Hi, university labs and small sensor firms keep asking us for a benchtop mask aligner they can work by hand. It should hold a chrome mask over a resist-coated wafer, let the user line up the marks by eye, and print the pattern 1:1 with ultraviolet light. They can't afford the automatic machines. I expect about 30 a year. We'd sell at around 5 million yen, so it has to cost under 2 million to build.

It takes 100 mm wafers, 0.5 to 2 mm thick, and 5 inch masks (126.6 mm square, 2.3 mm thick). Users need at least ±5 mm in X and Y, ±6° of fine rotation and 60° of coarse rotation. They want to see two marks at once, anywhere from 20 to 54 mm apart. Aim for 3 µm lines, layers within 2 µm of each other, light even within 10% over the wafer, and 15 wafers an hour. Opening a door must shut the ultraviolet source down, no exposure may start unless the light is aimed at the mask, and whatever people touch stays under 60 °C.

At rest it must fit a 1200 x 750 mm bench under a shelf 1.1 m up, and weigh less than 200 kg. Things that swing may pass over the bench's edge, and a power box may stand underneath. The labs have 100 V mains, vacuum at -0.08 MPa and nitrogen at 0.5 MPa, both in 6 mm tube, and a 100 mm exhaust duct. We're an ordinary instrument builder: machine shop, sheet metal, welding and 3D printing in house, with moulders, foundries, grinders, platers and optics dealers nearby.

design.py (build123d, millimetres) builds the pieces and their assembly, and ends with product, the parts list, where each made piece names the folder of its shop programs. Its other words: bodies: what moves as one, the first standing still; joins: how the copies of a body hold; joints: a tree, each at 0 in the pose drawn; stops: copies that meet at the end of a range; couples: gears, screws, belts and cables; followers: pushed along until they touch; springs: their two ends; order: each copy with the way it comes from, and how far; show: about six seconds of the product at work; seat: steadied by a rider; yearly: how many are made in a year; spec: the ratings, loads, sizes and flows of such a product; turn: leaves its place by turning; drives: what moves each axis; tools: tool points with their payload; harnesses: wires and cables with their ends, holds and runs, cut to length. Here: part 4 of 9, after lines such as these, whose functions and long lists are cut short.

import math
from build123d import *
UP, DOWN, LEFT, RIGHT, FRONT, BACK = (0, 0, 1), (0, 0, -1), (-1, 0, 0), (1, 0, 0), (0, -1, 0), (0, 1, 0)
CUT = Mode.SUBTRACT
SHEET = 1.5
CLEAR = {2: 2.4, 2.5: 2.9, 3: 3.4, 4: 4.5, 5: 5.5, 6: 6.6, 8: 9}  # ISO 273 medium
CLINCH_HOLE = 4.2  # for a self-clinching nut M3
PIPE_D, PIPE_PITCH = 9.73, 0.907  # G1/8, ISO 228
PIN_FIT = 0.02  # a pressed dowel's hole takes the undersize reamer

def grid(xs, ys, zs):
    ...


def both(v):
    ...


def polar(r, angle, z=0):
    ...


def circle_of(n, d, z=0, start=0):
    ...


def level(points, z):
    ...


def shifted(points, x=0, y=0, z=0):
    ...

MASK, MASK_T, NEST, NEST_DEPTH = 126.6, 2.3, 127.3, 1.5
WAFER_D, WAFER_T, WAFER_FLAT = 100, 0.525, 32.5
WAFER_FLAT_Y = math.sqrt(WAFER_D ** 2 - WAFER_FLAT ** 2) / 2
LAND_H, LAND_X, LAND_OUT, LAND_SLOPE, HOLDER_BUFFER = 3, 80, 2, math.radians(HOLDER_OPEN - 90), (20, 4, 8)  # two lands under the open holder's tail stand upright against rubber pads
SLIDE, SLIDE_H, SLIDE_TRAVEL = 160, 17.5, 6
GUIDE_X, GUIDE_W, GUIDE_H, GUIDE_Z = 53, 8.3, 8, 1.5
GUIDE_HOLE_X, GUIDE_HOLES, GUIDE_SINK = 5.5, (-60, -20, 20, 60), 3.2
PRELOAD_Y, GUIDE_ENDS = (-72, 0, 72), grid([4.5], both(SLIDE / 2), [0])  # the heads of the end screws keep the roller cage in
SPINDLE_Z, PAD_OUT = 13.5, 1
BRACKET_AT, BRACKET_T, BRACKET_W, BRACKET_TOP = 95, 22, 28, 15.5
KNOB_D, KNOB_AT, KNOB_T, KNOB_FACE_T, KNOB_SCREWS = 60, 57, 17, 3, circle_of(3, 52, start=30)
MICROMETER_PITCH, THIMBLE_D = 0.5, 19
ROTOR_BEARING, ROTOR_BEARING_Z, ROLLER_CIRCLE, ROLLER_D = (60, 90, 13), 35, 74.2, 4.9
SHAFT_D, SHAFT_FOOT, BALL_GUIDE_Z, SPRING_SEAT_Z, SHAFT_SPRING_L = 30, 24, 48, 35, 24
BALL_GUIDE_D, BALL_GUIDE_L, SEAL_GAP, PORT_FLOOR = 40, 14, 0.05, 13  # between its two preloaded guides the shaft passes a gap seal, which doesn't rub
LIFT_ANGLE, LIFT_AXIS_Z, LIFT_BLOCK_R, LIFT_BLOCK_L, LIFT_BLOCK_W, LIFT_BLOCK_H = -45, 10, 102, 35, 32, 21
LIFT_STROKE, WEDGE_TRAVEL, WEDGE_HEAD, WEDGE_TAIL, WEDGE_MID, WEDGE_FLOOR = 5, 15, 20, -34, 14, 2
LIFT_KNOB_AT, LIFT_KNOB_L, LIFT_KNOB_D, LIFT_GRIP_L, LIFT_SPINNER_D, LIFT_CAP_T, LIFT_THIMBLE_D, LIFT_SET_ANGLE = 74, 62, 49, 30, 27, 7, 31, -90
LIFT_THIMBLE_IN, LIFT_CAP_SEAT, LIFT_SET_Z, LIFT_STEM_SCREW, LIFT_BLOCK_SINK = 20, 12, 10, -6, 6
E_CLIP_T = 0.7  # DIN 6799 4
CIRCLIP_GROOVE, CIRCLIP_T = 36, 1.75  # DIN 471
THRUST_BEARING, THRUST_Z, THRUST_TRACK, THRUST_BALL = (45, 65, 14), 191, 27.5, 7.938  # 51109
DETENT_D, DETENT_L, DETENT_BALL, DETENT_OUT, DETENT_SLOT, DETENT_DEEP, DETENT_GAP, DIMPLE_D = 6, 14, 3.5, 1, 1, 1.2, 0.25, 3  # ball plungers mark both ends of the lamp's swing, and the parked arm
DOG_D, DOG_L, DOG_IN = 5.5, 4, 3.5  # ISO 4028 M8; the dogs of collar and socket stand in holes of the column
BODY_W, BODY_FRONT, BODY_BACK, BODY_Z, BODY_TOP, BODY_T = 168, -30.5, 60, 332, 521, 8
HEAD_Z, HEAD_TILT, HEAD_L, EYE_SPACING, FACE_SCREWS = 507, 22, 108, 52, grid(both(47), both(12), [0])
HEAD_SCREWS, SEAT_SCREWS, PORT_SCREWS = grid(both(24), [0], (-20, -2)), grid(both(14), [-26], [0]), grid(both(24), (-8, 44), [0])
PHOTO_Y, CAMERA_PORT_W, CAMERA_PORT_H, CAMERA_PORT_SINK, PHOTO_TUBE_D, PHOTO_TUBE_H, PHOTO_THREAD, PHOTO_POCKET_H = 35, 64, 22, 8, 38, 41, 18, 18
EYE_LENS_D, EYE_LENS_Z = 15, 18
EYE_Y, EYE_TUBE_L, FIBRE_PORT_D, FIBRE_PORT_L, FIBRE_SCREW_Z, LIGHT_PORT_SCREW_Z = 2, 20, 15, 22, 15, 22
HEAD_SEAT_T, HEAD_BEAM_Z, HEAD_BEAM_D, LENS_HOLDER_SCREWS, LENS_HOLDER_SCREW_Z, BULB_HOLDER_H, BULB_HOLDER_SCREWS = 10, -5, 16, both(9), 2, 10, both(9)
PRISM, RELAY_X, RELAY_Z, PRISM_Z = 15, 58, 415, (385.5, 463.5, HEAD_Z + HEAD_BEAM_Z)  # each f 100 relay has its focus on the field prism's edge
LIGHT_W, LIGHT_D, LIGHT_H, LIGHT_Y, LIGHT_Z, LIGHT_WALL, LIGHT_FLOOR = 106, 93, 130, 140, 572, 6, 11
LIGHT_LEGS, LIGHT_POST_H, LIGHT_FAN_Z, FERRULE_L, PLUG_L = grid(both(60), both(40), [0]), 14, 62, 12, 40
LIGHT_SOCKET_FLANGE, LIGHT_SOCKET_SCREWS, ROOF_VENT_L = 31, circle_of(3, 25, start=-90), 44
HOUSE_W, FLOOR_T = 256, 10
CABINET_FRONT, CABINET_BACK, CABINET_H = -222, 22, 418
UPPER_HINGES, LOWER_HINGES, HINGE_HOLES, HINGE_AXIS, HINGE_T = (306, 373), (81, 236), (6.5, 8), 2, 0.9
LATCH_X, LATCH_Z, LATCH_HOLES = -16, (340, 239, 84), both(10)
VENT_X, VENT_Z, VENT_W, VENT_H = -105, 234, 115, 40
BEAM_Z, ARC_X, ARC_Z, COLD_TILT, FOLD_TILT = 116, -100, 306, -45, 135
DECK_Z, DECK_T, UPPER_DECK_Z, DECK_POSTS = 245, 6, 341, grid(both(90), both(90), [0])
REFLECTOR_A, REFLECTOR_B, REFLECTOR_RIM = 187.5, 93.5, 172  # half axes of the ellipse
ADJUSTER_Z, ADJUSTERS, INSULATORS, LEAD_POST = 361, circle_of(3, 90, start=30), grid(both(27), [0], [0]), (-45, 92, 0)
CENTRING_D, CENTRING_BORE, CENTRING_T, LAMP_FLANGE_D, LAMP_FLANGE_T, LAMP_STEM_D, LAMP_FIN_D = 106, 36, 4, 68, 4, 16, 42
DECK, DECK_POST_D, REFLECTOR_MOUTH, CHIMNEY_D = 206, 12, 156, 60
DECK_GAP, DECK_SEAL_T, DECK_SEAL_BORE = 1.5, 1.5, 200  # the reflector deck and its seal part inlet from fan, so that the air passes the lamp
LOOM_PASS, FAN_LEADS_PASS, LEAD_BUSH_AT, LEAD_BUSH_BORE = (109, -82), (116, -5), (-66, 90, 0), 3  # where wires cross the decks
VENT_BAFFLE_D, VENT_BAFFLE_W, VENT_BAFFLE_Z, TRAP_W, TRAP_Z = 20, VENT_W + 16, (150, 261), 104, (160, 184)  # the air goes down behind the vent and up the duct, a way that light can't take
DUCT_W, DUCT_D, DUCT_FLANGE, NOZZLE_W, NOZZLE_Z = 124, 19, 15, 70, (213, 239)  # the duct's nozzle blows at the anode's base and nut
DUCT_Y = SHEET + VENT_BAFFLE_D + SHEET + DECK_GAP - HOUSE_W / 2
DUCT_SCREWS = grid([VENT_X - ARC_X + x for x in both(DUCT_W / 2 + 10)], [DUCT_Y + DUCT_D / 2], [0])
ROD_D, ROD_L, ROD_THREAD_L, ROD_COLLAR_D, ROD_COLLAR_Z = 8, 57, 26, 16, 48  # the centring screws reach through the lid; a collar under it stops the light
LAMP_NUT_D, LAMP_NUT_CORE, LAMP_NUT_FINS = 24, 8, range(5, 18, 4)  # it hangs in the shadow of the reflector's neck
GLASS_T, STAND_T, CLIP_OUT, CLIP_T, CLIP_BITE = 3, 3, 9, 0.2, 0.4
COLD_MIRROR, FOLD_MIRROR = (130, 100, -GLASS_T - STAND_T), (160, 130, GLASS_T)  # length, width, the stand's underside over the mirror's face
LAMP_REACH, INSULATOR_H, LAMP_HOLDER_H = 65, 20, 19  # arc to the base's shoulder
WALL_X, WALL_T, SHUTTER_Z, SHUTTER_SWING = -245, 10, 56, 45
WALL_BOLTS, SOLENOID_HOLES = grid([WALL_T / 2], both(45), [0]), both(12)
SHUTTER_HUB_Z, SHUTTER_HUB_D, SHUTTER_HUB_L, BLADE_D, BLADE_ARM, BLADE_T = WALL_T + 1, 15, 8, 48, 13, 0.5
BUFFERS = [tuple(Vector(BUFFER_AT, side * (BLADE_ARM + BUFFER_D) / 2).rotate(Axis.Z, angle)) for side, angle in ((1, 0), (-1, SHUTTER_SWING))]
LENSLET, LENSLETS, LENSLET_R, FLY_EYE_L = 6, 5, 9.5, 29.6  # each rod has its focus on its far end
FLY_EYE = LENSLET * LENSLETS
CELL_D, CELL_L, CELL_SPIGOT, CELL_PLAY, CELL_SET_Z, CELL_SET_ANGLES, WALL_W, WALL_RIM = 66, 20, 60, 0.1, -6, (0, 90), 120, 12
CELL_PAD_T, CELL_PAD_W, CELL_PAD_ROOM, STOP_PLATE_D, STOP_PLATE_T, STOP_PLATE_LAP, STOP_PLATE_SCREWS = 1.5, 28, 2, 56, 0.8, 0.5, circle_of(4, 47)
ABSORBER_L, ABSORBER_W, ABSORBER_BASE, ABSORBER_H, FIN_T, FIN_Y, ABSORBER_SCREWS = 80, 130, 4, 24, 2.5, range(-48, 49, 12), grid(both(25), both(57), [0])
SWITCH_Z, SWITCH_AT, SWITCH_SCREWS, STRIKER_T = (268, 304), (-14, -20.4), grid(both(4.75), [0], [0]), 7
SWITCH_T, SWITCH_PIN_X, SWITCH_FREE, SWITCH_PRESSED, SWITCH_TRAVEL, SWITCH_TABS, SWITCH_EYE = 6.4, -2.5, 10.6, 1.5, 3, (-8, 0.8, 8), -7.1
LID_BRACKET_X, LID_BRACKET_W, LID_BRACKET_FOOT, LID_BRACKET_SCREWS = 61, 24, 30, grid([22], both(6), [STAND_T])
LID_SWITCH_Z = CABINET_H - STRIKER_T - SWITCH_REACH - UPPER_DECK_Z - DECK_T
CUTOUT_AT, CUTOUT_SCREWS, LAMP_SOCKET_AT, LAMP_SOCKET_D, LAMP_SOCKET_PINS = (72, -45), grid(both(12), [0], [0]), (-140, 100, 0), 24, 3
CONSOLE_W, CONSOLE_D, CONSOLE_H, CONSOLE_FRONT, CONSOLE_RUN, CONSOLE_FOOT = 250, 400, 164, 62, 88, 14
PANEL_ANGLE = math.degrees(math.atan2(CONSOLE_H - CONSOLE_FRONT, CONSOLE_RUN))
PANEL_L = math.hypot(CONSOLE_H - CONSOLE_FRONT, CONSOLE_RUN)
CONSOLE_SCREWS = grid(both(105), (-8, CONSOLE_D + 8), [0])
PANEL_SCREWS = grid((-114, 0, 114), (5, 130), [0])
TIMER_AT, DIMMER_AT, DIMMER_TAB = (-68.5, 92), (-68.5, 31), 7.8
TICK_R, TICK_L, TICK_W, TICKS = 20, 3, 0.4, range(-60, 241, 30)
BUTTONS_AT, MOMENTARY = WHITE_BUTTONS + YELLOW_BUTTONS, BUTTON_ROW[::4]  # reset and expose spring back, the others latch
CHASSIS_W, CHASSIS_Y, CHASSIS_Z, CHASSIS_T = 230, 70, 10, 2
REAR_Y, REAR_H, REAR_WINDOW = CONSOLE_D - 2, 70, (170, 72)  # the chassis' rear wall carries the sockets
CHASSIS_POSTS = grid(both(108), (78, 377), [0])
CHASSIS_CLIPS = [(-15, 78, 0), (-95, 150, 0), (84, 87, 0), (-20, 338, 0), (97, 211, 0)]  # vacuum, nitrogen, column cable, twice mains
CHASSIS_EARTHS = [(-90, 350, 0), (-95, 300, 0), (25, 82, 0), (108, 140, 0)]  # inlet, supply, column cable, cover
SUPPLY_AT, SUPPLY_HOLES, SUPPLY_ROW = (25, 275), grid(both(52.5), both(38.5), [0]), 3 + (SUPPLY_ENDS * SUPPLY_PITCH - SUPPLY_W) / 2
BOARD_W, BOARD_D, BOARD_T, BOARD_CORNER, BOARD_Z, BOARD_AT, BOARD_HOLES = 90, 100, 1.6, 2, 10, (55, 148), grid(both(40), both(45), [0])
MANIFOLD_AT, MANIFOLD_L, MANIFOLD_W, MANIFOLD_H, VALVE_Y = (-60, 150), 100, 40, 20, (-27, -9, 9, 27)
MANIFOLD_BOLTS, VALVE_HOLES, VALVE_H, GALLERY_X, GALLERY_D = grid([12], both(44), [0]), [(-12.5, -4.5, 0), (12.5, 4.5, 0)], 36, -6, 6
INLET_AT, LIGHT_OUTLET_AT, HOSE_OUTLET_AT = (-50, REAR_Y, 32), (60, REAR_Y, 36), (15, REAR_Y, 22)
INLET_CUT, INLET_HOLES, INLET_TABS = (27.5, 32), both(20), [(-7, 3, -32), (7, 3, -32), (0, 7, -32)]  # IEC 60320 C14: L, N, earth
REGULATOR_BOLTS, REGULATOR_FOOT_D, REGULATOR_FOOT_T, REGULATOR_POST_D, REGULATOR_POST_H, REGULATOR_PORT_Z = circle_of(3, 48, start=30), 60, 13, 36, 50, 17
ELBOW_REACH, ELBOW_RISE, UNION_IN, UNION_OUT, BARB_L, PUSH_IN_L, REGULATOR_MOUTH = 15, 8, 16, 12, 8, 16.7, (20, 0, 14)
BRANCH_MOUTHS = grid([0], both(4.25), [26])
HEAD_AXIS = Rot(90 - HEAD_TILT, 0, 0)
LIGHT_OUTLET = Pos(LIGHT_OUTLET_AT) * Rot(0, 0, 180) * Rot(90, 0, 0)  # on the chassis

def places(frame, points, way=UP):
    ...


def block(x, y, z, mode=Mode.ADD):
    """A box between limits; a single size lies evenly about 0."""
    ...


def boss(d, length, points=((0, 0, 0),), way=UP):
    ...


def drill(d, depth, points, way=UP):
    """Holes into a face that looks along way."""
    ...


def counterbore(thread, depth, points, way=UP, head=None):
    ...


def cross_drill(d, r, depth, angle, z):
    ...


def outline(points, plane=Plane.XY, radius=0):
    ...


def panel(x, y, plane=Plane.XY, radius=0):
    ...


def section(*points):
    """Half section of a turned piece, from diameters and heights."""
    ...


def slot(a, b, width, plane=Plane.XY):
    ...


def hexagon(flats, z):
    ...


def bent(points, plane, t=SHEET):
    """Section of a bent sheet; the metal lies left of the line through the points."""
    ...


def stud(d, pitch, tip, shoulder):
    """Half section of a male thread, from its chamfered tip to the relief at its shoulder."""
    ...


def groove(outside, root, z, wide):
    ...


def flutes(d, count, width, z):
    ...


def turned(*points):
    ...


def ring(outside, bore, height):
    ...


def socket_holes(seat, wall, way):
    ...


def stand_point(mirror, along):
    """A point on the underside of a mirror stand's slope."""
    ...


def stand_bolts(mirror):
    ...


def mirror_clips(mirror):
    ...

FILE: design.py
def mirror_stand(mirror, tilt, screws=()):
    knee, end = stand_point(mirror, -mirror[0] / 2 - 18), stand_point(mirror, mirror[0] / 2 + CLIP_OUT + 6)
    face = Pos(0, 0, BEAM_Z - FLOOR_T) * Rot(0, tilt, 0)
    with BuildPart() as stand:
        extrude(bent([(knee[0] - 27, 0), (knee[0], 0), knee, end], Plane.XZ, STAND_T), mirror[1] / 2 + CLIP_OUT + 6, both=True)
        drill(CLEAR[4], STAND_T, level(stand_bolts(mirror), STAND_T))
        with Locations(*[face * clip for clip in mirror_clips(mirror)], *places(face, level(screws, -GLASS_T))):
            Hole(1.5, STAND_T + 1)
    return stand.part


def make_cold_mirror_stand():
    return mirror_stand(COLD_MIRROR, COLD_TILT, ABSORBER_SCREWS)


def make_fold_mirror_stand():
    return mirror_stand(FOLD_MIRROR, FOLD_TILT)


def absorber_profile():
    fins = [p for y in FIN_Y for p in ((y - FIN_T / 2, ABSORBER_BASE), (y - FIN_T / 2, ABSORBER_H), (y + FIN_T / 2, ABSORBER_H), (y + FIN_T / 2, ABSORBER_BASE))]
    return [(-ABSORBER_W / 2, 0), (-ABSORBER_W / 2, ABSORBER_BASE), *fins, (ABSORBER_W / 2, ABSORBER_BASE), (ABSORBER_W / 2, 0)]


def make_heat_absorber():
    """Gives the infrared that passes the cold mirror to the cooling air."""
    with BuildPart() as absorber:
        extrude(outline(absorber_profile(), Plane.YZ), ABSORBER_L / 2, both=True)
        drill(CLEAR[3], ABSORBER_BASE, ABSORBER_SCREWS, DOWN)
        drill(5, ABSORBER_BASE, grid([0], both(COLD_MIRROR[1] / 2 + CLIP_OUT), [0]), DOWN)  # room for the tips of the clips' screws
    return absorber.part


def make_glass_clip():
    nose, edge = GLASS_T - CLIP_BITE, CLIP_OUT - 0.05  # the step locates the glass, and the foot springs
    with BuildPart() as clip:
        extrude(bent([(-4, 0), (edge, 0), (edge, nose), (CLIP_OUT + 3, nose)], Plane.XZ, CLIP_T), 4, both=True)
        drill(CLEAR[3], CLIP_T, [(0, 0, CLIP_T)])
    return clip.part


def deck_post(length, thread):
    with BuildPart() as post:
        revolve(section((0, -thread), *stud(6, 1, -thread, 0), (DECK_POST_D, 0), (DECK_POST_D, length), (0, length)), Axis.Z)
        drill(6, 15, [(0, 0, length)])
        cross_drill(4, DECK_POST_D / 2, DECK_POST_D, 0, 20)  # for a tommy bar
    return post.part


def make_lower_post():
    return deck_post(DECK_Z - FLOOR_T, 9)


def make_upper_post():
    return deck_post(UPPER_DECK_Z - DECK_Z - DECK_T, 16)


def deck(shape, bore):
    with BuildPart() as plate:
        extrude(shape, DECK_T)
        drill(bore, DECK_T, [(0, 0, DECK_T)])
        drill(CLEAR[6], DECK_T, level(DECK_POSTS, DECK_T))
        drill(8, DECK_T, [LEAD_BUSH_AT], DOWN)
    return plate.part

def make_reflector_deck():
    x, y = (CABINET_BACK - CABINET_FRONT) / 2 - SHEET - DECK_GAP, HOUSE_W / 2 - SHEET - DECK_GAP
    baffle_x = VENT_X - ARC_X + DUCT_W / 2 + DUCT_FLANGE
    door_side = [(-x, DUCT_Y), (baffle_x, DUCT_Y), (baffle_x, 10 - y), (x, 10 - y)]
    back = [p for low, high, deep in ((-92, -74, 16), (-54, 12, 11)) for p in ((x, low), (x - deep, low), (x - deep, high), (x, high))]  # the interlock loom and the wall's studs pass
    with BuildPart() as plate:
        add(deck(outline(door_side + back + [(x, y), (-x, y)], radius=4), REFLECTOR_MOUTH))
        drill(3, DECK_T, circle_of(4, REFLECTOR_RIM + 2 * CLIP_OUT, DECK_T) + level(DUCT_SCREWS, DECK_T))
        drill(CLEAR[4], DECK_T, level([LEAD_POST], DECK_T))
    return plate.part


def make_deck_seal():
    """Shuts the gaps round the reflector deck; it gives way to the studs as the cabinet is lowered."""
    x, y, baffle_y = (CABINET_BACK - CABINET_FRONT) / 2 - SHEET, HOUSE_W / 2 - SHEET, DUCT_Y - DECK_GAP
    left, right = (VENT_X - ARC_X + half for half in both(VENT_BAFFLE_W / 2 + SHEET))
    door_side = [(-x, SHEET - y), (left, SHEET - y), (left, baffle_y), (right + 1, baffle_y), (right + 3, SHEET - y), (x, SHEET - y)]
    with BuildPart() as seal:
        extrude(outline(door_side + [(x, y), (-x, y)], radius=2) - panel(DECK_SEAL_BORE, DECK_SEAL_BORE, radius=8), DECK_SEAL_T)
        drill(6, DECK_SEAL_T, level([LOOM_PASS], DECK_SEAL_T))
        for start, width in ((LOOM_PASS, 2), (FAN_LEADS_PASS, 8)):
            extrude(slot(start, (x, start[1]), width), DECK_SEAL_T, mode=CUT)
    return seal.part


def make_lamp_deck():
    with BuildPart() as plate:
        add(deck(panel(DECK, DECK, radius=8), CHIMNEY_D))
        drill(4, DECK_T, level(ADJUSTERS, DECK_T))
        drill(3, DECK_T, shifted(CUTOUT_SCREWS, *CUTOUT_AT, DECK_T) + level(shifted(LID_BRACKET_SCREWS, LID_BRACKET_X), DECK_T))
    return plate.part


def make_centring_plate():
    with BuildPart() as plate:
        add(ring(CENTRING_D, CENTRING_BORE, CENTRING_T))
        drill(CLEAR[4], CENTRING_T, level(ADJUSTERS + INSULATORS, CENTRING_T))
    return plate.part


def make_centring_screw():
    collar = groove(ROD_D, ROD_COLLAR_D, ROD_COLLAR_Z + 1, 2)
    with BuildPart() as screw:
        revolve(section((0, -ROD_THREAD_L), *stud(4, 0.7, -ROD_THREAD_L, 0), (ROD_D, 0), *collar, (ROD_D, ROD_L), (0, ROD_L)), Axis.Z)
        block(2, ROD_D, (ROD_L - 1.5, ROD_L), CUT)
    return screw.part


def make_lamp_nut():
    """Holds the anode's lead, and cools its base."""
    fins = [p for z in LAMP_NUT_FINS for p in groove(LAMP_NUT_CORE, LAMP_NUT_D, z + 0.75, 1.5)][:-1]
    with BuildPart() as nut:
        revolve(section((0, 0), (LAMP_NUT_CORE, 0), *fins, (0, fins[-1][1])), Axis.Z)
        drill(4, 12, [(0, 0, 0)], DOWN)
    return nut.part


def make_lamp_holder():
    nose = ARC_Z + LAMP_REACH - ADJUSTER_Z - CENTRING_T - INSULATOR_H
    fins = [p for z in range(7, LAMP_HOLDER_H, 5) for p in ((LAMP_STEM_D, z), (LAMP_FIN_D, z), (LAMP_FIN_D, z + 2), (LAMP_STEM_D, z + 2))]
    with BuildPart() as holder:
        revolve(section((0, nose), (LAMP_STEM_D, nose), (LAMP_STEM_D, 0), (LAMP_FLANGE_D, 0), (LAMP_FLANGE_D, LAMP_FLANGE_T), (LAMP_STEM_D, LAMP_FLANGE_T), *fins[:-1], (0, LAMP_HOLDER_H)), Axis.Z)
        drill(4, 13, [(0, 0, nose)], DOWN)
        drill(4, 10, [(0, 0, LAMP_HOLDER_H)])
        drill(CLEAR[4], LAMP_FLANGE_T, level(INSULATORS, LAMP_FLANGE_T))
    return holder.part


def make_integrator_wall():
    top = BEAM_Z - FLOOR_T + CELL_SPIGOT / 2 + WALL_RIM
    with BuildPart() as wall:
        block((0, WALL_T), WALL_W, (0, top))
        drill(CELL_SPIGOT, WALL_T, [(0, 0, BEAM_Z - FLOOR_T)], LEFT)
        drill(4, WALL_RIM + 2, [(WALL_T / 2, 0, top)])
        drill(8, WALL_T, [(0, 0, SHUTTER_Z - FLOOR_T)], LEFT)
        counterbore(3, WALL_T, grid([WALL_T], SOLENOID_HOLES, [SHUTTER_Z - FLOOR_T]), RIGHT)
        drill(4 - PIN_FIT, WALL_T, [(0, y, SHUTTER_Z - FLOOR_T - x) for x, y, _ in BUFFERS], LEFT)
        drill(5, 15, WALL_BOLTS, DOWN)
    return wall.part


def make_integrator_cell():
    """Two pads press the fly-eye into one corner of the window."""
    spigot, window = CELL_SPIGOT - CELL_PLAY, (-FLY_EYE / 2, FLY_EYE / 2 + CELL_PAD_ROOM)
    reliefs = (window[0] + 1.5, window[1] - 1.5)
    with BuildPart() as cell:
        revolve(section((0, -CELL_L), (CELL_D - 2, -CELL_L), (CELL_D, 1 - CELL_L), (CELL_D, 0), (spigot, 0), (spigot, WALL_T - 1), (spigot - 2, WALL_T), (0, WALL_T)), Axis.Z)
        block(window, window, (-CELL_L, WALL_T), CUT)
        drill(7, CELL_L + WALL_T, grid(reliefs, reliefs, [WALL_T]))
        for z, way in ((WALL_T, UP), (-CELL_L, DOWN)):
            drill(3, 9, level(STOP_PLATE_SCREWS, z), way)
        for angle in CELL_SET_ANGLES:
            cross_drill(4, CELL_D / 2, CELL_D / 2, angle, CELL_SET_Z)
    return cell.part


def make_cell_pad():
    with BuildPart() as pad:
        extrude(panel(FLY_EYE_L, CELL_PAD_W, radius=1), CELL_PAD_T)
    return pad.part


def make_stop_plate():
    """Keeps the fly-eye in its cell, and light out of the gaps round it."""
    with BuildPart() as plate:
        boss(STOP_PLATE_D, STOP_PLATE_T)
        extrude(panel(FLY_EYE - 2 * STOP_PLATE_LAP, FLY_EYE - 2 * STOP_PLATE_LAP, radius=1), STOP_PLATE_T, mode=CUT)
        drill(CLEAR[3], STOP_PLATE_T, STOP_PLATE_SCREWS, DOWN)
    return plate.part


def make_shutter_hub():
    with BuildPart() as hub:
        add(ring(SHUTTER_HUB_D, 5, SHUTTER_HUB_L))
        cross_drill(3, SHUTTER_HUB_D / 2, SHUTTER_HUB_D / 2, 90, SHUTTER_HUB_L / 2)
    return hub.part


def make_shutter_blade():
    reach = SHUTTER_Z - BEAM_Z
    with BuildPart() as blade:
        extrude(slot((0, 0), (reach, 0), BLADE_ARM), BLADE_T)
        boss(BLADE_D, BLADE_T, [(reach, 0, 0)])
        drill(5.2, BLADE_T, [(0, 0, BLADE_T)])
    return blade.part


def make_switch_bracket():
    with BuildPart() as bracket:
        extrude(panel((-24, 10), (-27, 12), radius=3), -8)
        drill(12.1, 8, [(0, 0, 0)])
        cross_drill(4, 12, 12, 90, -4)
        drill(2, 8, shifted(SWITCH_SCREWS, *SWITCH_AT))
    return bracket.part


def make_lid_switch_bracket():
    with BuildPart() as bracket:
        extrude(bent([(0, LID_SWITCH_Z + 6), (0, 0), (LID_BRACKET_FOOT, 0)], Plane.XZ, STAND_T), LID_BRACKET_W / 2, both=True)
        drill(CLEAR[3], STAND_T, LID_BRACKET_SCREWS)
        drill(2, STAND_T, [(0, x, LID_SWITCH_Z) for x, _, _ in SWITCH_SCREWS], LEFT)
    return bracket.part


# Console
def make_console_wrap():
    knee, ridge = SHEET * math.tan(math.radians(45 - PANEL_ANGLE / 2)), SHEET * math.tan(math.radians(PANEL_ANGLE / 2))
    back, top = CONSOLE_D - SHEET, CONSOLE_H - SHEET
    line = [(-CONSOLE_FOOT, 0), (SHEET, 0), (SHEET, CONSOLE_FRONT - knee), (CONSOLE_RUN + ridge, top), (back, top), (back, 0), (CONSOLE_D + CONSOLE_FOOT, 0)]
    slope = Plane(Pos(0, 0, CONSOLE_FRONT) * Rot(PANEL_ANGLE, 0, 0))
    with BuildPart() as wrap:
        extrude(bent(line, Plane.YZ), CONSOLE_W / 2 - SHEET, both=True)
        extrude(panel(CONSOLE_W - 34, (13, PANEL_L - 12), slope, 4), -SHEET, mode=CUT)
        drill(CLEAR[4], SHEET, level(CONSOLE_SCREWS, SHEET))
        drill(CLINCH_HOLE, SHEET, [slope.from_local_coords(p) for p in PANEL_SCREWS], slope.z_dir)
        extrude(panel(REAR_WINDOW[0], (-10, REAR_WINDOW[1]), Plane.XZ.offset(-REAR_Y), 5), -2 * CONSOLE_FOOT, mode=CUT)
        with BuildSketch(Plane.XZ.offset(-CONSOLE_D)):  # vents
            with Locations((0, CONSOLE_H - 35)), GridLocations(8, 1, 21, 1):
                SlotOverall(36, 3, rotation=90)
        extrude(amount=SHEET, mode=CUT)
    return wrap.part


def make_console_side():
    with BuildPart() as side:
        extrude(outline([(0, 0), (CONSOLE_D, 0), (CONSOLE_D, CONSOLE_H), (CONSOLE_RUN, CONSOLE_H), (0, CONSOLE_FRONT)], Plane.YZ), SHEET / 2, both=True)
        fillet(side.edges().filter_by(Axis.X).sort_by(Axis.Z)[2:], 2 * SHEET)
    return side.part


def make_control_panel():
    with BuildPart() as plate:
        extrude(panel(CONSOLE_W, (0, PANEL_L), radius=1), -SHEET)
        drill(CLEAR[3], SHEET, PANEL_SCREWS)
        extrude(Pos(*TIMER_AT) * panel(45, 45), -SHEET, mode=CUT)  # IEC 61554, 48 x 48
        drill(16.2, SHEET, level(BUTTONS_AT, 0))
        drill(7.3, SHEET, level([DIMMER_AT], 0))
        drill(3, SHEET, [(DIMMER_AT[0] + DIMMER_TAB, DIMMER_AT[1], 0)])
        with BuildSketch():
            with Locations(DIMMER_AT), PolarLocations(TICK_R, len(TICKS), TICKS[0], TICKS[-1] - TICKS[0], endpoint=True):
                Rectangle(TICK_L, TICK_W)
            with BuildLine() as sweep:
                CenterArc(DIMMER_AT, TICK_R - TICK_L / 2, TICKS[0], TICKS[-1] - TICKS[0])
            SlotArc(sweep.edges()[0], TICK_W)
        extrude(amount=-0.3, mode=CUT)
    return plate.part


def make_chassis():
    with BuildPart() as chassis:
        extrude(bent([(CHASSIS_Y, -CHASSIS_T), (REAR_Y, -CHASSIS_T), (REAR_Y, REAR_H)], Plane.YZ, CHASSIS_T), CHASSIS_W / 2, both=True)
        drill(CLEAR[4], CHASSIS_T, CHASSIS_POSTS + shifted(MANIFOLD_BOLTS, *MANIFOLD_AT))
        drill(CLEAR[3], CHASSIS_T, shifted(SUPPLY_HOLES, *SUPPLY_AT))
        drill(3, CHASSIS_T, shifted(BOARD_HOLES, *BOARD_AT))
        drill(4, CHASSIS_T, CHASSIS_CLIPS + CHASSIS_EARTHS)
        extrude(Pos(INLET_AT) * panel(*INLET_CUT, Plane.XZ, 2), CHASSIS_T, mode=CUT)
        drill(3, CHASSIS_T, shifted(grid(INLET_HOLES, [0], [0]), *INLET_AT), BACK)
        socket_holes(LIGHT_OUTLET, CHASSIS_T, BACK)
        drill(10.2, CHASSIS_T, [HOSE_OUTLET_AT], BACK)
    return chassis.part


def make_control_board():
    with BuildPart() as board:
        extrude(panel(BOARD_W, BOARD_D, radius=BOARD_CORNER), BOARD_T)
        drill(3.2, BOARD_T, level(BOARD_HOLES, BOARD_T))
    return board.part


def make_manifold():
    end, middle = MANIFOLD_L / 2, MANIFOLD_H / 2
    with BuildPart() as manifold:
        block(MANIFOLD_W, MANIFOLD_L, (0, MANIFOLD_H))
        drill(GALLERY_D, end + VALVE_Y[2] + 3, [(GALLERY_X, -end, middle)], FRONT)  # vacuum feeds three valves
        drill(GALLERY_D, end - VALVE_Y[3] + 3, [(GALLERY_X, end, middle)], BACK)  # nitrogen feeds the fourth
        drill(2.5, middle + 1, grid((GALLERY_X, 0), VALVE_Y, [MANIFOLD_H]))
        drill(2.5, MANIFOLD_W / 2 + 1, grid([MANIFOLD_W / 2], VALVE_Y, [middle]), RIGHT)
        drill(5, 7, grid([MANIFOLD_W / 2], VALVE_Y, [middle]), RIGHT)
        for side in both(1):
            drill(PIPE_D, 9, [(GALLERY_X, side * end, middle)], (0, side, 0))
        drill(2.5, 7, [p for y in VALVE_Y for p in shifted(VALVE_HOLES, 0, y, MANIFOLD_H)])
        drill(4, 12, MANIFOLD_BOLTS, DOWN)
    return manifold.part


def make_regulator_post():
    with BuildPart() as post:
        revolve(section((0, 0), (REGULATOR_FOOT_D, 0), (REGULATOR_FOOT_D, REGULATOR_FOOT_T - 1), (REGULATOR_FOOT_D - 2, REGULATOR_FOOT_T), (REGULATOR_POST_D, REGULATOR_FOOT_T),
                        (REGULATOR_POST_D, REGULATOR_POST_H), *stud(8, 1.25, REGULATOR_POST_H + 8, REGULATOR_POST_H)[::-1], (0, REGULATOR_POST_H + 8)), Axis.Z)
        drill(CLEAR[4], REGULATOR_FOOT_T, level(REGULATOR_BOLTS, REGULATOR_FOOT_T))
    return post.part


# Standard parts and bought units
HEADS = {"ISO4762": {2: (3.8, 2), 2.5: (4.5, 2.5), 3: (5.5, 3), 4: (7, 4), 5: (8.5, 5), 6: (10, 6), 8: (13, 8)},
         "ISO7045": {2: (4, 1.6), 2.5: (5, 2.1), 3: (5.6, 2.4), 4: (8, 3.1)}, "ISO7380": {3: (5.7, 1.65), 4: (7.6, 2.2), 5: (9.5, 2.75)}}


def make_screw(standard, d, length):
    head, high = HEADS[standard][d] if standard in HEADS else (d, 0)
    tip = [(DOG_D - 0.1, -length), (DOG_D - 0.1, DOG_L - length), (d, DOG_L + 1 - length)] if standard == "ISO4028" else [(0.76 * d, -length), (d, 0.12 * d - length)]
    with BuildPart() as screw:
        revolve(section((0, -length), *tip, (d, 0), *([(head, 0), (head, high)] if high else []), (0, high)), Axis.Z)
        if high:
            fillet(screw.edges().filter_by(GeomType.CIRCLE).sort_by(Axis.Z)[-1], high * (0.1 if standard == "ISO4762" else 0.7))
        if standard == "ISO7045":
            block(0.55 * head, 0.22 * d, (high * 0.35, high), CUT)
            block(0.22 * d, 0.55 * head, (high * 0.35, high), CUT)
        else:
            extrude(hexagon(d * (0.78 if standard == "ISO4762" else 0.55), high), -0.4 * d, mode=CUT)
    return screw.part


def make_thumb_screw(d, length, head, high):
    with BuildPart() as screw:
        revolve(section((0, -length), (0.76 * d, -length), (d, 0.12 * d - length), (d, 0), (head, 0), (head, high - 0.5), (head - 1, high), (0, high)), Axis.Z)
        flutes(head, 14, head / 8, (0, high))
    return screw.part


def make_dowel(d, length):
    tip, lead = d - min(0.6, 0.2 * d), min(0.4, 0.1 * d)
    return turned((0, 0), (tip, 0), (d, lead), (d, length - lead), (tip, length), (0, length))


def make_damper():
    high = LIGHT_Z - BODY_TOP - LIGHT_POST_H
    return turned((5, 0), (16, 0), (16, 10), (13, 26), (14, high), (5, high))


def make_o_ring(bore, cord):
    with BuildPart() as seal:
        Torus((bore + cord) / 2, cord / 2)
    return seal.part


def make_ball_guide():
    rows = [p for z in (10.5, 7, 3.5) for p in ((SHAFT_D + 1, z + 1), (SHAFT_D, z + 0.5), (SHAFT_D, z - 0.5), (SHAFT_D + 1, z - 1))]  # each row of balls is one ridge
    return turned((SHAFT_D + 1, 0), (BALL_GUIDE_D - 1, 0), (BALL_GUIDE_D, 0.5), (BALL_GUIDE_D, BALL_GUIDE_L - 0.5), (BALL_GUIDE_D - 1, BALL_GUIDE_L), (SHAFT_D + 1, BALL_GUIDE_L), *rows)


def make_steel_ball(d):
    with BuildPart() as ball:
        Sphere(d / 2)
    return ball.part


def make_clinch_nut():
    return turned((3, -1.4), (CLINCH_HOLE, -1.4), (CLINCH_HOLE, 0), (6.3, 0), (6.3, 1.5), (3, 1.5))


def make_nut(d, flats, high):
    with BuildPart() as nut:
        extrude(hexagon(flats, 0), high)
        drill(d, high, [(0, 0, high)])
    return nut.part


def make_standoff(d, flats, high):
    with BuildPart() as post:
        extrude(hexagon(flats, 0), high)
        boss(d, 6, way=DOWN)
        drill(d, high - 2, [(0, 0, high)])
    return post.part


def make_ball_knob(d, thread, depth):
    with BuildPart() as knob:
        with Locations((0, 0, 0.43 * d)):
            Sphere(d / 2)
        split(bisect_by=Plane.XY)
        drill(thread, depth, [(0, 0, 0)], DOWN)
    return knob.part


def make_e_clip():
    with BuildPart() as clip:
        with BuildSketch():
            Circle(4.5)
            Circle(3.2, mode=CUT)
            with PolarLocations(2.5, 3, 90, 270):
                Rectangle(2, 2.2)
            Circle(2, mode=CUT)
            add(outline([(0, -1.67), (1.1, -1.67), (5, -2.4), (5, 2.4), (1.1, 1.67), (0, 1.67)]), mode=CUT)
        extrude(amount=E_CLIP_T)
    return clip.part


def make_detent_body():
    r = DETENT_BALL / 2
    lip = 0.12 * r
    mouth = math.sqrt(r * r - max(0, r - DETENT_OUT - lip) ** 2) + 0.02
    with BuildPart() as body:
        with Locations((0, 0, -DETENT_L / 2)):
            Cylinder(DETENT_D / 2, DETENT_L)
        chamfer(body.edges().filter_by(GeomType.CIRCLE), 0.08 * DETENT_D)
        with Locations((0, 0, -lip / 2)):
            Cylinder(mouth, lip, mode=CUT)  # rolled in, keeps the ball
        with Locations((0, 0, -lip - 0.3 * DETENT_L)):
            Cylinder(r + 0.05, 0.6 * DETENT_L, mode=CUT)  # room for the spring
        with Locations((0, 0, DETENT_DEEP / 2 - DETENT_L)):
            Box(2 * DETENT_D, DETENT_SLOT, DETENT_DEEP, mode=CUT)
    return body.part


def make_detent_ball():
    with BuildPart() as ball:
        with Locations((0, 0, DETENT_OUT - DETENT_BALL / 2)):
            Sphere(DETENT_BALL / 2)
    return ball.part


def make_lock_knob(length):
    with BuildPart() as knob:
        with BuildSketch(Plane.XY.offset(13)) as grip:
            with BuildLine():
                for k in range(3):
                    RadiusArc(polar(20, 120 * k), polar(20, 120 * k + 120), -34)
            make_face()
            fillet(grip.vertices(), 7)
        extrude(amount=14)
        fillet(knob.edges().group_by(Axis.Z)[0] + knob.edges().group_by(Axis.Z)[-1], 3)
        revolve(section((0, -length), (6.5, -length), (8, 1 - length), (8, 0), (15, 0), (15, 9), (22, 13), (0, 13)), Axis.Z)
        drill(13, 1, [(0, 0, 27)])
    return knob.part


def make_rubber_foot():
    return turned((0, -20), (33.6, -20), (40, -2), (40, 0), (8, 0), (8, 23), (0, 23))


def make_holder_buffer():
    length, thick, high = HOLDER_BUFFER
    with BuildPart() as pad:
        block(length, (-thick, 0), high)
    return pad.part


def guide_rail(side):
    """One rail of a crossed roller guide; the rollers run along y through the origin."""
    with BuildPart() as bar:
        block((side * 0.7, side * (0.7 + GUIDE_W)), SLIDE, GUIDE_H)
        extrude(outline([(0, -2.2), (side * 2.2, 0), (0, 2.2)], Plane.XZ), SLIDE, both=True, mode=CUT)
    return bar.part


def make_fixed_guide():
    with BuildPart() as guide:
        add(guide_rail(-1))
        counterbore(3, GUIDE_H, grid([-GUIDE_HOLE_X], GUIDE_HOLES, [GUIDE_H / 2]), head=GUIDE_SINK)
        extrude(outline([(0, -2.15), (2.15, 0), (0, 2.15), (-2.6, 0)], Plane.XZ), SLIDE / 2 - SLIDE_TRAVEL - 1, both=True)  # caged rollers
    return guide.part


def make_moving_guide():
    with BuildPart() as guide:
        add(guide_rail(1))
        drill(4, GUIDE_H, grid([GUIDE_HOLE_X], GUIDE_HOLES, [GUIDE_H / 2]))
        for end, way in zip(GUIDE_ENDS, (FRONT, BACK)):
            drill(3, 7, [end], way)
    return guide.part


def make_slide_micrometer():
    with BuildPart() as sleeve:
        revolve(section((6.35, 0), (12, 0), (12, BRACKET_T), (18, BRACKET_T), (18, 47), (15, 47), (15, 61), (6.35, 61)), Axis.Z)
        boss(6, 7, [(0, 7, 40)], BACK)
        boss(14, 8, [(0, 13, 40)], BACK)  # spindle clamp
    return sleeve.part


def make_slide_spindle():
    tip, end = SLIDE / 2 + PAD_OUT - BRACKET_AT, KNOB_AT + KNOB_T
    return turned((0, tip), (5.5, tip), (6.35, tip + 0.4), (6.35, 68), (15.2, 68), (15.2, 54), (16.5, 54), (THIMBLE_D, KNOB_AT), (THIMBLE_D, end), (0, end))


def make_lift_micrometer():
    with BuildPart() as sleeve:
        revolve(section((8, -30), (14, -30), (14, 0), (20, 0), (20, 7), (18, 7.5), (20, 8), (20, 15), (25, 15), (27, 16), (27, 70), (8, 70)), Axis.Z)
        for angle in range(15, 360, 60):
            cross_drill(2.5, 10, 2, angle, 11.5)  # the collar's holes for a hook spanner
    return sleeve.part


def make_lift_spindle():
    tip = WEDGE_HEAD - LIFT_BLOCK_R
    with BuildPart() as spindle:
        revolve(section((0, tip), (7, tip), (7.9, tip + 0.5), (7.9, -30), (8, -30), (8, 72), (27.2, 72), (27.2, 43), (28.5, 43),
                        (LIFT_THIMBLE_D, 48), (LIFT_THIMBLE_D, LIFT_KNOB_AT + LIFT_THIMBLE_IN), (0, LIFT_KNOB_AT + LIFT_THIMBLE_IN)), Axis.Z)
        with Locations((0, 0, 50)), PolarLocations(LIFT_THIMBLE_D / 2, 25):
            Box(0.5, 0.3, 5, mode=CUT)
    return spindle.part


def make_barb():
    with BuildPart() as barb:
        revolve(section((0, -3.5), (5, -3.5), (5, 0), (2.7, 3), (2.7, 5.5), (3.2, 5.5), (2.4, BARB_L), (0, BARB_L)), Axis.Z)  # for a tube of 2.5 bore
        extrude(hexagon(7, 0), 3)
        drill(2, 12, [(0, 0, BARB_L)])
    return barb.part


def make_push_in(tube, body, thread, length):
    with BuildPart() as fitting:
        revolve(section((0, -length), (thread, -length), (thread, 0), (body - 0.2, 0), (body - 0.2, 14.5), (tube + 2, 14.5), (tube + 2, 15.7), (body - 1, 15.7), (body - 1, PUSH_IN_L), (0, PUSH_IN_L)), Axis.Z)
        extrude(hexagon(body, 0), 4)
        drill(tube - 1.5, PUSH_IN_L + length, [(0, 0, PUSH_IN_L)])
        drill(tube, 15, [(0, 0, PUSH_IN_L)])
    return fitting.part


def make_elbow():
    with BuildPart() as elbow:
        revolve(section((0, -4), (5, -4), (5, 0), (7, 0), (7, 3), (9, 3), (9, 12), (7, 13), (0, 13)), Axis.Z)
        extrude(hexagon(8, 0), 3)
        boss(8, ELBOW_REACH, [(0, 0, ELBOW_RISE)], RIGHT)
        drill(2.5, ELBOW_RISE + 5, [(0, 0, -4)], DOWN)
        drill(4, ELBOW_REACH, [(ELBOW_REACH, 0, ELBOW_RISE)], RIGHT)
    return elbow.part


def make_union(tube, thread, inside, outside):
    with BuildPart() as union:
        revolve(section((0, -inside), (thread, -inside), (thread, outside - 3), (tube + 2, outside - 3), (tube + 2, outside - 1.5), (thread, outside - 1.5), (thread, outside), (0, outside)), Axis.Z)
        extrude(hexagon(thread + 2, 0), 0.3 * outside)
        extrude(hexagon(thread + 0.5, 0.4 * outside), 0.35 * outside)
        drill(tube, inside + outside, [(0, 0, outside)])
    return union.part


def make_hose_branch():
    (_, left, top), (_, right, _) = BRANCH_MOUTHS
    with BuildPart() as branch:
        extrude(slot((0, left), (0, right), right - left, Plane.XY.offset(4)), top - 4)
        boss(4, 18, [(0, 0, 4)], DOWN)
        drill(4, 14, BRANCH_MOUTHS)
        drill(2.5, top - 7, BRANCH_MOUTHS)
        extrude(slot((0, left), (0, right), 3, Plane.XY.offset(6)), 3, mode=CUT)
        drill(2.5, 21, [(0, 0, 7)])
    return branch.part


def make_mask():
    with BuildPart() as mask:
        block(MASK, MASK, (0, MASK_T))
    return mask.part


def make_wafer():
    with BuildPart() as wafer:
        boss(WAFER_D, WAFER_T)
        block(WAFER_D, (-WAFER_D, -WAFER_FLAT_Y), 2, CUT)
    return wafer.part


def rotor_bearing_ring(points, rim):
    with BuildPart() as race:
        revolve(outline(points, Plane.XZ), Axis.Z)
        chamfer(race.edges().filter_by(GeomType.CIRCLE).group_by(SortBy.RADIUS)[rim], 0.05 * ROTOR_BEARING[2])
    return race.part


def make_rotor_bearing_outer_ring():
    _, outside, width = ROTOR_BEARING
    track, half, middle = ROLLER_CIRCLE / 2 + 0.25, ROLLER_D / math.sqrt(2), width / 2
    with BuildPart() as race:
        add(rotor_bearing_ring([(track, 0), (outside / 2, 0), (outside / 2, width), (track, width), (track, middle + half), (track + half, middle), (track, middle - half)], -1))
        revolve(panel((outside / 2 - 0.4, outside), (0.48 * width, 0.52 * width), Plane.XZ), Axis.Z, mode=CUT)  # the split
    return race.part


def make_rotor_bearing_inner_ring():
    bore, _, width = ROTOR_BEARING
    track, half, middle = ROLLER_CIRCLE / 2, ROLLER_D / math.sqrt(2), width / 2
    rollers = [(track - 0.25, middle - half), (track, middle - half), (track + half, middle), (track, middle + half), (track - 0.25, middle + half)]  # one ridge
    return rotor_bearing_ring([(bore / 2, 0), (track - 0.25, 0), *rollers, (track - 0.25, width), (bore / 2, width)], 0)


def thrust_washer(bore, outside):
    middle = THRUST_BEARING[2] / 2
    with BuildPart() as washer:
        add(ring(outside, bore, middle - 0.275 * THRUST_BALL))
        fillet(washer.edges().filter_by(GeomType.CIRCLE).group_by(Axis.Z)[0], 0.6)
        with Locations((0, 0, middle + 0.02 * (THRUST_BALL - 1))):
            Torus(THRUST_TRACK, 0.52 * THRUST_BALL, mode=CUT)
    return washer.part


def make_thrust_housing_washer():
    return thrust_washer(THRUST_BEARING[0] + 2, THRUST_BEARING[1])


def make_thrust_shaft_washer():
    return thrust_washer(THRUST_BEARING[0], THRUST_BEARING[1] - 0.2)


def make_thrust_balls():
    with BuildPart() as cage:
        Cylinder(THRUST_TRACK + 0.58 * THRUST_BALL, 0.35 * THRUST_BALL)
        Cylinder(THRUST_TRACK - 0.58 * THRUST_BALL, THRUST_BALL, mode=CUT)
        with PolarLocations(THRUST_TRACK, 19):
            Sphere(THRUST_BALL / 2)
    return cage.part


def make_circlip():
    inner, lug = CIRCLIP_GROOVE / 2, 5.8
    with BuildPart() as clip:
        with BuildSketch():
            with Locations((0, 0.8)):
                Circle(inner + 3.4)
            with Locations((0, -inner)):
                Rectangle(15, 2 * lug)
            Circle(inner + lug, mode=Mode.INTERSECT)
            Circle(inner, mode=CUT)
            Rectangle(5, 2 * inner, align=(Align.CENTER, Align.MAX), mode=CUT)
            with Locations(*grid(both(5), [-inner - 2.5], [0])):
                Circle(1.25, mode=CUT)
        extrude(amount=CIRCLIP_T)
    return clip.part


def make_objective(knob=False):
    with BuildPart() as lens:
        revolve(section((0, -25), (9, -25), (9, -26), (12, -26), (14, -25), (14, 0), (12, 0), (12, 5), (0, 5)), Axis.Z)
        if knob:
            boss(7, 12, [(0, 0, -19)], FRONT)  # evens the focus of the two fields
    return lens.part


def make_prism():
    half = PRISM / 2
    with BuildPart() as prism:
        extrude(outline([(-half, -half), (half, -half), (half, half)], Plane.XZ), half, both=True)
    return prism.part


def make_rhomboid_prism():
    half = PRISM / 2
    with BuildPart() as prism:  # shifts the camera's share of the light back to its port
        extrude(outline([(-half, -PRISM), (PHOTO_Y - half, -PRISM), (PHOTO_Y + half, 0), (half, 0)], Plane.YZ), half, both=True)
    return prism.part


def make_glass(length, width, thick):
    with BuildPart() as glass:
        block(length, width, (-thick, 0))
    return glass.part


def make_lens(d, clear, edge, sag):
    """Biconvex, with flat lands at the rim."""
    radius = (clear ** 2 / 4 + sag ** 2) / (2 * sag)
    with BuildPart() as lens:
        with BuildSketch(Plane.XZ):
            with BuildLine():
                Polyline((clear / 2, 0), (d / 2, 0), (d / 2, edge), (clear / 2, edge))
                RadiusArc((clear / 2, edge), (0, edge + sag), -radius)
                Line((0, edge + sag), (0, -sag))
                RadiusArc((0, -sag), (clear / 2, 0), -radius)
            make_face()
        revolve(axis=Axis.Z)
    return lens.part


def make_binocular_head():
    axis = Plane(HEAD_AXIS)
    with BuildPart() as head:
        loft([panel(84, 62, Plane.XZ, 18), panel(112, 61, axis.offset(HEAD_L / 2), 20), panel(126, 56, axis.offset(HEAD_L - 18), 12)])
        extrude(panel(126, 56, axis.offset(HEAD_L - 18), 12), 10)
        drill(4, 10, HEAD_SCREWS, BACK)
        drill(HEAD_BEAM_D, 20, [(0, 0, HEAD_BEAM_Z)], BACK)
        drill(2, 7, [axis.from_local_coords(p) for p in level(FACE_SCREWS, HEAD_L - 8)], axis.z_dir)
    return head.part


def make_binocular_face():
    eyes = grid(both(EYE_SPACING / 2), [EYE_Y], [0])
    with BuildPart() as face:
        extrude(panel(124, 53, radius=11), -8)
        fillet(face.edges().group_by(Axis.Z)[-1], 3)
        boss(32, 6, eyes)
        boss(29, EYE_TUBE_L, eyes)
        drill(23.2, 22, level(eyes, EYE_TUBE_L))  # ISO 8038 eyepiece sleeve
        drill(CLEAR[2], 8, FACE_SCREWS)
        drill(4.2, 2.5, FACE_SCREWS)
        with Locations((0, -20, 0)), GridLocations(2.5, 1, 21, 1):
            Box(0.4, 4, 0.6, mode=CUT)
    return face.part


def make_eyepiece():
    return turned((0, -18), (23.2, -18), (23.2, 0), (28, 0), (28, 22), (25, 24),
                  (EYE_LENS_D + 1, 24), (EYE_LENS_D, 22), (EYE_LENS_D, EYE_LENS_Z), (EYE_LENS_D - 2, EYE_LENS_Z), (EYE_LENS_D - 2, 0), (0, 0))


def make_ferrule():
    return turned((0, -20), (7, -20), (8, -19.5), (8, 0), (13, 0), (13, FERRULE_L), (0, FERRULE_L))


def make_bulb_holder():
    with BuildPart() as holder:
        boss(26, BULB_HOLDER_H)
        drill(CLEAR[3], BULB_HOLDER_H, grid([0], BULB_HOLDER_SCREWS, [BULB_HOLDER_H]))
        drill(1.25, 8, grid(both(3.175), [0], [BULB_HOLDER_H]))  # GY6.35
    return holder.part

def make_halogen_bulb():
    with BuildPart() as bulb:
        revolve(section((0, 0), (10, 0), (10, 10), (12, 13), (12, 29), (8, 33), (2, 34), (2, 36), (0, 36)), Axis.Z)
        boss(1.25, 7.5, grid(both(3.175), [0], [0]), DOWN)
    return bulb.part


def socket_cups(d, pins):
    return circle_of(pins, 0.55 * d, -14)


def make_round_socket(d, pins):
    with BuildPart() as socket:
        revolve(section((0, -10), (d, -10), (d, 0), (d + 8, 0), (d + 8, 2), (d, 2), (d, 9), (d - 2.8, 9), (d - 2.8, 2), (0, 2)), Axis.Z)
        boss(d / 8, 4, socket_cups(d, pins))
    return socket.part


def make_flanged_socket():
    with BuildPart() as socket:
        add(make_round_socket(16, 4))
        boss(LIGHT_SOCKET_FLANGE, 2)
        drill(CLEAR[2.5], 2, level(LIGHT_SOCKET_SCREWS, 2))
    return socket.part


def make_round_plug():
    with BuildPart() as plug:
        revolve(section((0, 3), (12.9, 3), (12.9, 9), (16, 9), (16, 3), (19, 3), (19, 11), (15, 11), (15, 16), (17, 16), (17, 29), (11, 31), (11, PLUG_L), (0, PLUG_L)), Axis.Z)
        flutes(19, 16, 2, (3, 11))
        block(16, 6, (32, PLUG_L - 1))
    return plug.part


def make_fan_case(side, deep, pitch, flange, bore, hub, blades, struts, strut, lead):
    """Air leaves past the struts, toward -z."""
    reach = (bore + 3 - hub) / 2
    with BuildPart() as case:
        for z in (0, deep - flange):
            extrude(panel(side, side, Plane.XY.offset(z), 0.42 * (side - pitch)), flange)
        boss(side - 0.4, deep)
        drill(bore, deep, [(0, 0, deep)])
        boss(hub, strut)
        with Locations((0, 0, strut / 2)), PolarLocations((hub + reach) / 2 - 1, struts, -90):
            Box(reach, 2 * lead + 1.4, strut)
        drill(4.3, deep, grid(both(pitch / 2), both(pitch / 2), [deep]))
        block(2 * lead + 0.1, (-side, 1 - hub / 2), (0, lead + 0.05), CUT)  # channel for the leads
    return case.part


def make_fan_rotor(side, deep, pitch, flange, bore, hub, blades, struts, strut, lead):
    low, high, tip = strut + 0.4, deep - 0.5, bore / 2 - 0.012 * side - 0.1
    with BuildPart() as blade:
        for r, lean in ((hub / 2 - 0.6, 48), (tip + 2, 28)):
            across, up, _ = polar(1, lean)
            half = 0.47 * (high - low - 0.8) / up
            with BuildSketch(Plane((r, 0, (low + high) / 2), (0, across, up), RIGHT)):
                with BuildLine():
                    ThreePointArc((-half, 0), (0, 0.14 * half + 0.5 + side / 150), (half, 0))
                    ThreePointArc((half, 0), (0, 0.14 * half), (-half, 0))
                make_face()
        loft()
        with Locations((0, 0, (low + high) / 2)):
            Cylinder(tip, high - low, mode=Mode.INTERSECT)
    with BuildPart() as rotor:
        boss(hub, high - low, [(0, 0, low)])
        fillet(rotor.edges().group_by(Axis.Z)[-1], 0.04 * hub)
        with PolarLocations(0, blades):
            add(blade.part)
    return rotor.part


def hinge_leaf(side, knuckles):
    with BuildPart() as leaf:
        extrude(panel((side * 2.2, side * 10), 25, radius=1.5), HINGE_T)
        for y0, y1 in knuckles:
            block((0, side * 4), (y0, y1), (0, HINGE_T))
            boss(2 * HINGE_AXIS - 0.2, y1 - y0, [(0, y0, HINGE_AXIS)], BACK)
        drill(2.7, HINGE_T, grid([side * HINGE_HOLES[0]], both(HINGE_HOLES[1]), [HINGE_T]))
        if side < 0:
            boss(1.7, 25, [(0, -12.5, HINGE_AXIS)], BACK)
        else:
            drill(1.76, 25, [(0, 12.5, HINGE_AXIS)], BACK)
    return leaf.part


def make_hinge_fixed_leaf():
    return hinge_leaf(-1, [(-12.5, -4.2), (4.2, 12.5)])


def make_hinge_moving_leaf():
    return hinge_leaf(1, [(-4.15, 4.15)])


def make_latch_body():
    with BuildPart() as body:
        extrude(slot((0, LATCH_HOLES[0]), (0, LATCH_HOLES[1]), 7.5), 1.5)
        revolve(section((0, -3), (10, -3), (10, 0), (16, 0), (16, 1.5), (13, 2.5), (13, 9), (0, 9)), Axis.Z)
        drill(6.1, 12, [(0, 0, 9)])
        drill(2.7, 1.5, grid([0], LATCH_HOLES, [1.5]))
    return body.part


def make_latch_knob():
    with BuildPart() as knob:
        revolve(section((0, -3), (6, -3), (6, 9), (10, 9), (10, 12), (15, 12), (15, 18), (13, 19), (0, 19)), Axis.Z)
        flutes(15, 16, 1.5, (12, 19))
        block(4.1, 4.1, (-4.9, -3))
        drill(3, 9, [(0, 0, -4.9)], DOWN)
    return knob.part


def make_reflector():
    centre = ARC_Z - DECK_Z - DECK_T - math.sqrt(REFLECTOR_A ** 2 - REFLECTOR_B ** 2)
    with BuildPart() as bowl:
        with BuildSketch(Plane.XZ):
            with Locations((0, centre)):
                Ellipse(REFLECTOR_B + GLASS_T, REFLECTOR_A + GLASS_T)
            Rectangle(REFLECTOR_RIM / 2, GLASS_T, align=Align.MIN)
            with Locations((0, centre)):
                Ellipse(REFLECTOR_B, REFLECTOR_A, mode=CUT)
            with Locations((20, 0)):
                Rectangle(REFLECTOR_RIM, REFLECTOR_A, align=Align.MIN, mode=Mode.INTERSECT)
        revolve(axis=Axis.Z)
    return bowl.part


def make_mercury_lamp():
    end = [(9, LAMP_REACH - 20), (13, LAMP_REACH - 20), (13, LAMP_REACH), (4, LAMP_REACH), (4, LAMP_REACH + 10), (0, LAMP_REACH + 10)]
    with BuildPart() as lamp:
        revolve(section(*[(d, -z) for d, z in end[::-1]], *end), Axis.Z)
        Sphere(11)
    return lamp.part


def make_insulator():
    return turned((4, 0), (12, 0), (12, INSULATOR_H), (4, INSULATOR_H), (4, INSULATOR_H - 7), (0, INSULATOR_H - 7), (0, 7), (4, 7))


def make_integrator():
    with BuildPart() as rod:
        Cylinder(LENSLET, FLY_EYE_L - 2 * LENSLET_R)
        with Locations(*[Pos(0, 0, z) * Rot(0, 90, 90) for z in both(FLY_EYE_L / 2 - LENSLET_R)]):
            Sphere(LENSLET_R)
        Box(LENSLET, LENSLET, 2 * FLY_EYE_L, mode=Mode.INTERSECT)
    with BuildPart() as fly_eye:
        with GridLocations(LENSLET, LENSLET, LENSLETS, LENSLETS):
            add(rod.part)
    return fly_eye.part


def make_solenoid_case():
    with BuildPart() as case:
        boss(34, 25, way=DOWN)
        drill(5.05, 20, [(0, 0, 0)])
        drill(3, 8, grid([0], SOLENOID_HOLES, [0]))
    return case.part


def make_door_switch():
    """The origin lies between the screws; the plunger points to +y."""
    with BuildPart() as case:
        block(19.8, (-2.9, 7.3), (0, SWITCH_T))
        chamfer(case.edges().filter_by(Axis.Z), 0.4)
        drill(2.35, SWITCH_T, level(SWITCH_SCREWS, SWITCH_T))
        drill(2.1, SWITCH_TRAVEL + 1.4, [(SWITCH_PIN_X, 7.3, SWITCH_T / 2)], BACK)
    return case.part


def make_switch_plunger():
    with BuildPart() as plunger:
        boss(2, SWITCH_TRAVEL + 1.5, [(SWITCH_PIN_X, SWITCH_FREE, SWITCH_T / 2)], FRONT)
        fillet(plunger.edges().group_by(Axis.Y)[-1], 0.4)
    return plunger.part


def make_switch_terminals():
    with BuildPart() as tabs:
        for x in SWITCH_TABS:
            block((x - 0.25, x + 0.25), (-9.3, -2.9), (1.6, 4.8))
        drill(1.6, 20, [(10, SWITCH_EYE, SWITCH_T / 2)], RIGHT)
    return tabs.part


def make_thermal_cutout():
    with BuildPart() as body:
        revolve(section((0, 0.6), (14, 0.6), (14, 4.5), (15, 4.5), (15, 11), (0, 11)), Axis.Z)
        fillet(body.edges().filter_by(GeomType.CIRCLE).sort_by(Axis.Z)[-1], 0.4)
        block(1.6, 13, (11, 12.5))
    return body.part


def make_cutout_cap():
    with BuildPart() as cap:
        revolve(section((0, 0), (17, 0), (17, 1.5), (14.8, 1.5), (14.8, 4.5), (14, 4.5), (14, 0.6), (0, 0.6)), Axis.Z)
        fillet(cap.edges().filter_by(GeomType.CIRCLE).sort_by(Axis.Z)[0], 0.5)
    return cap.part
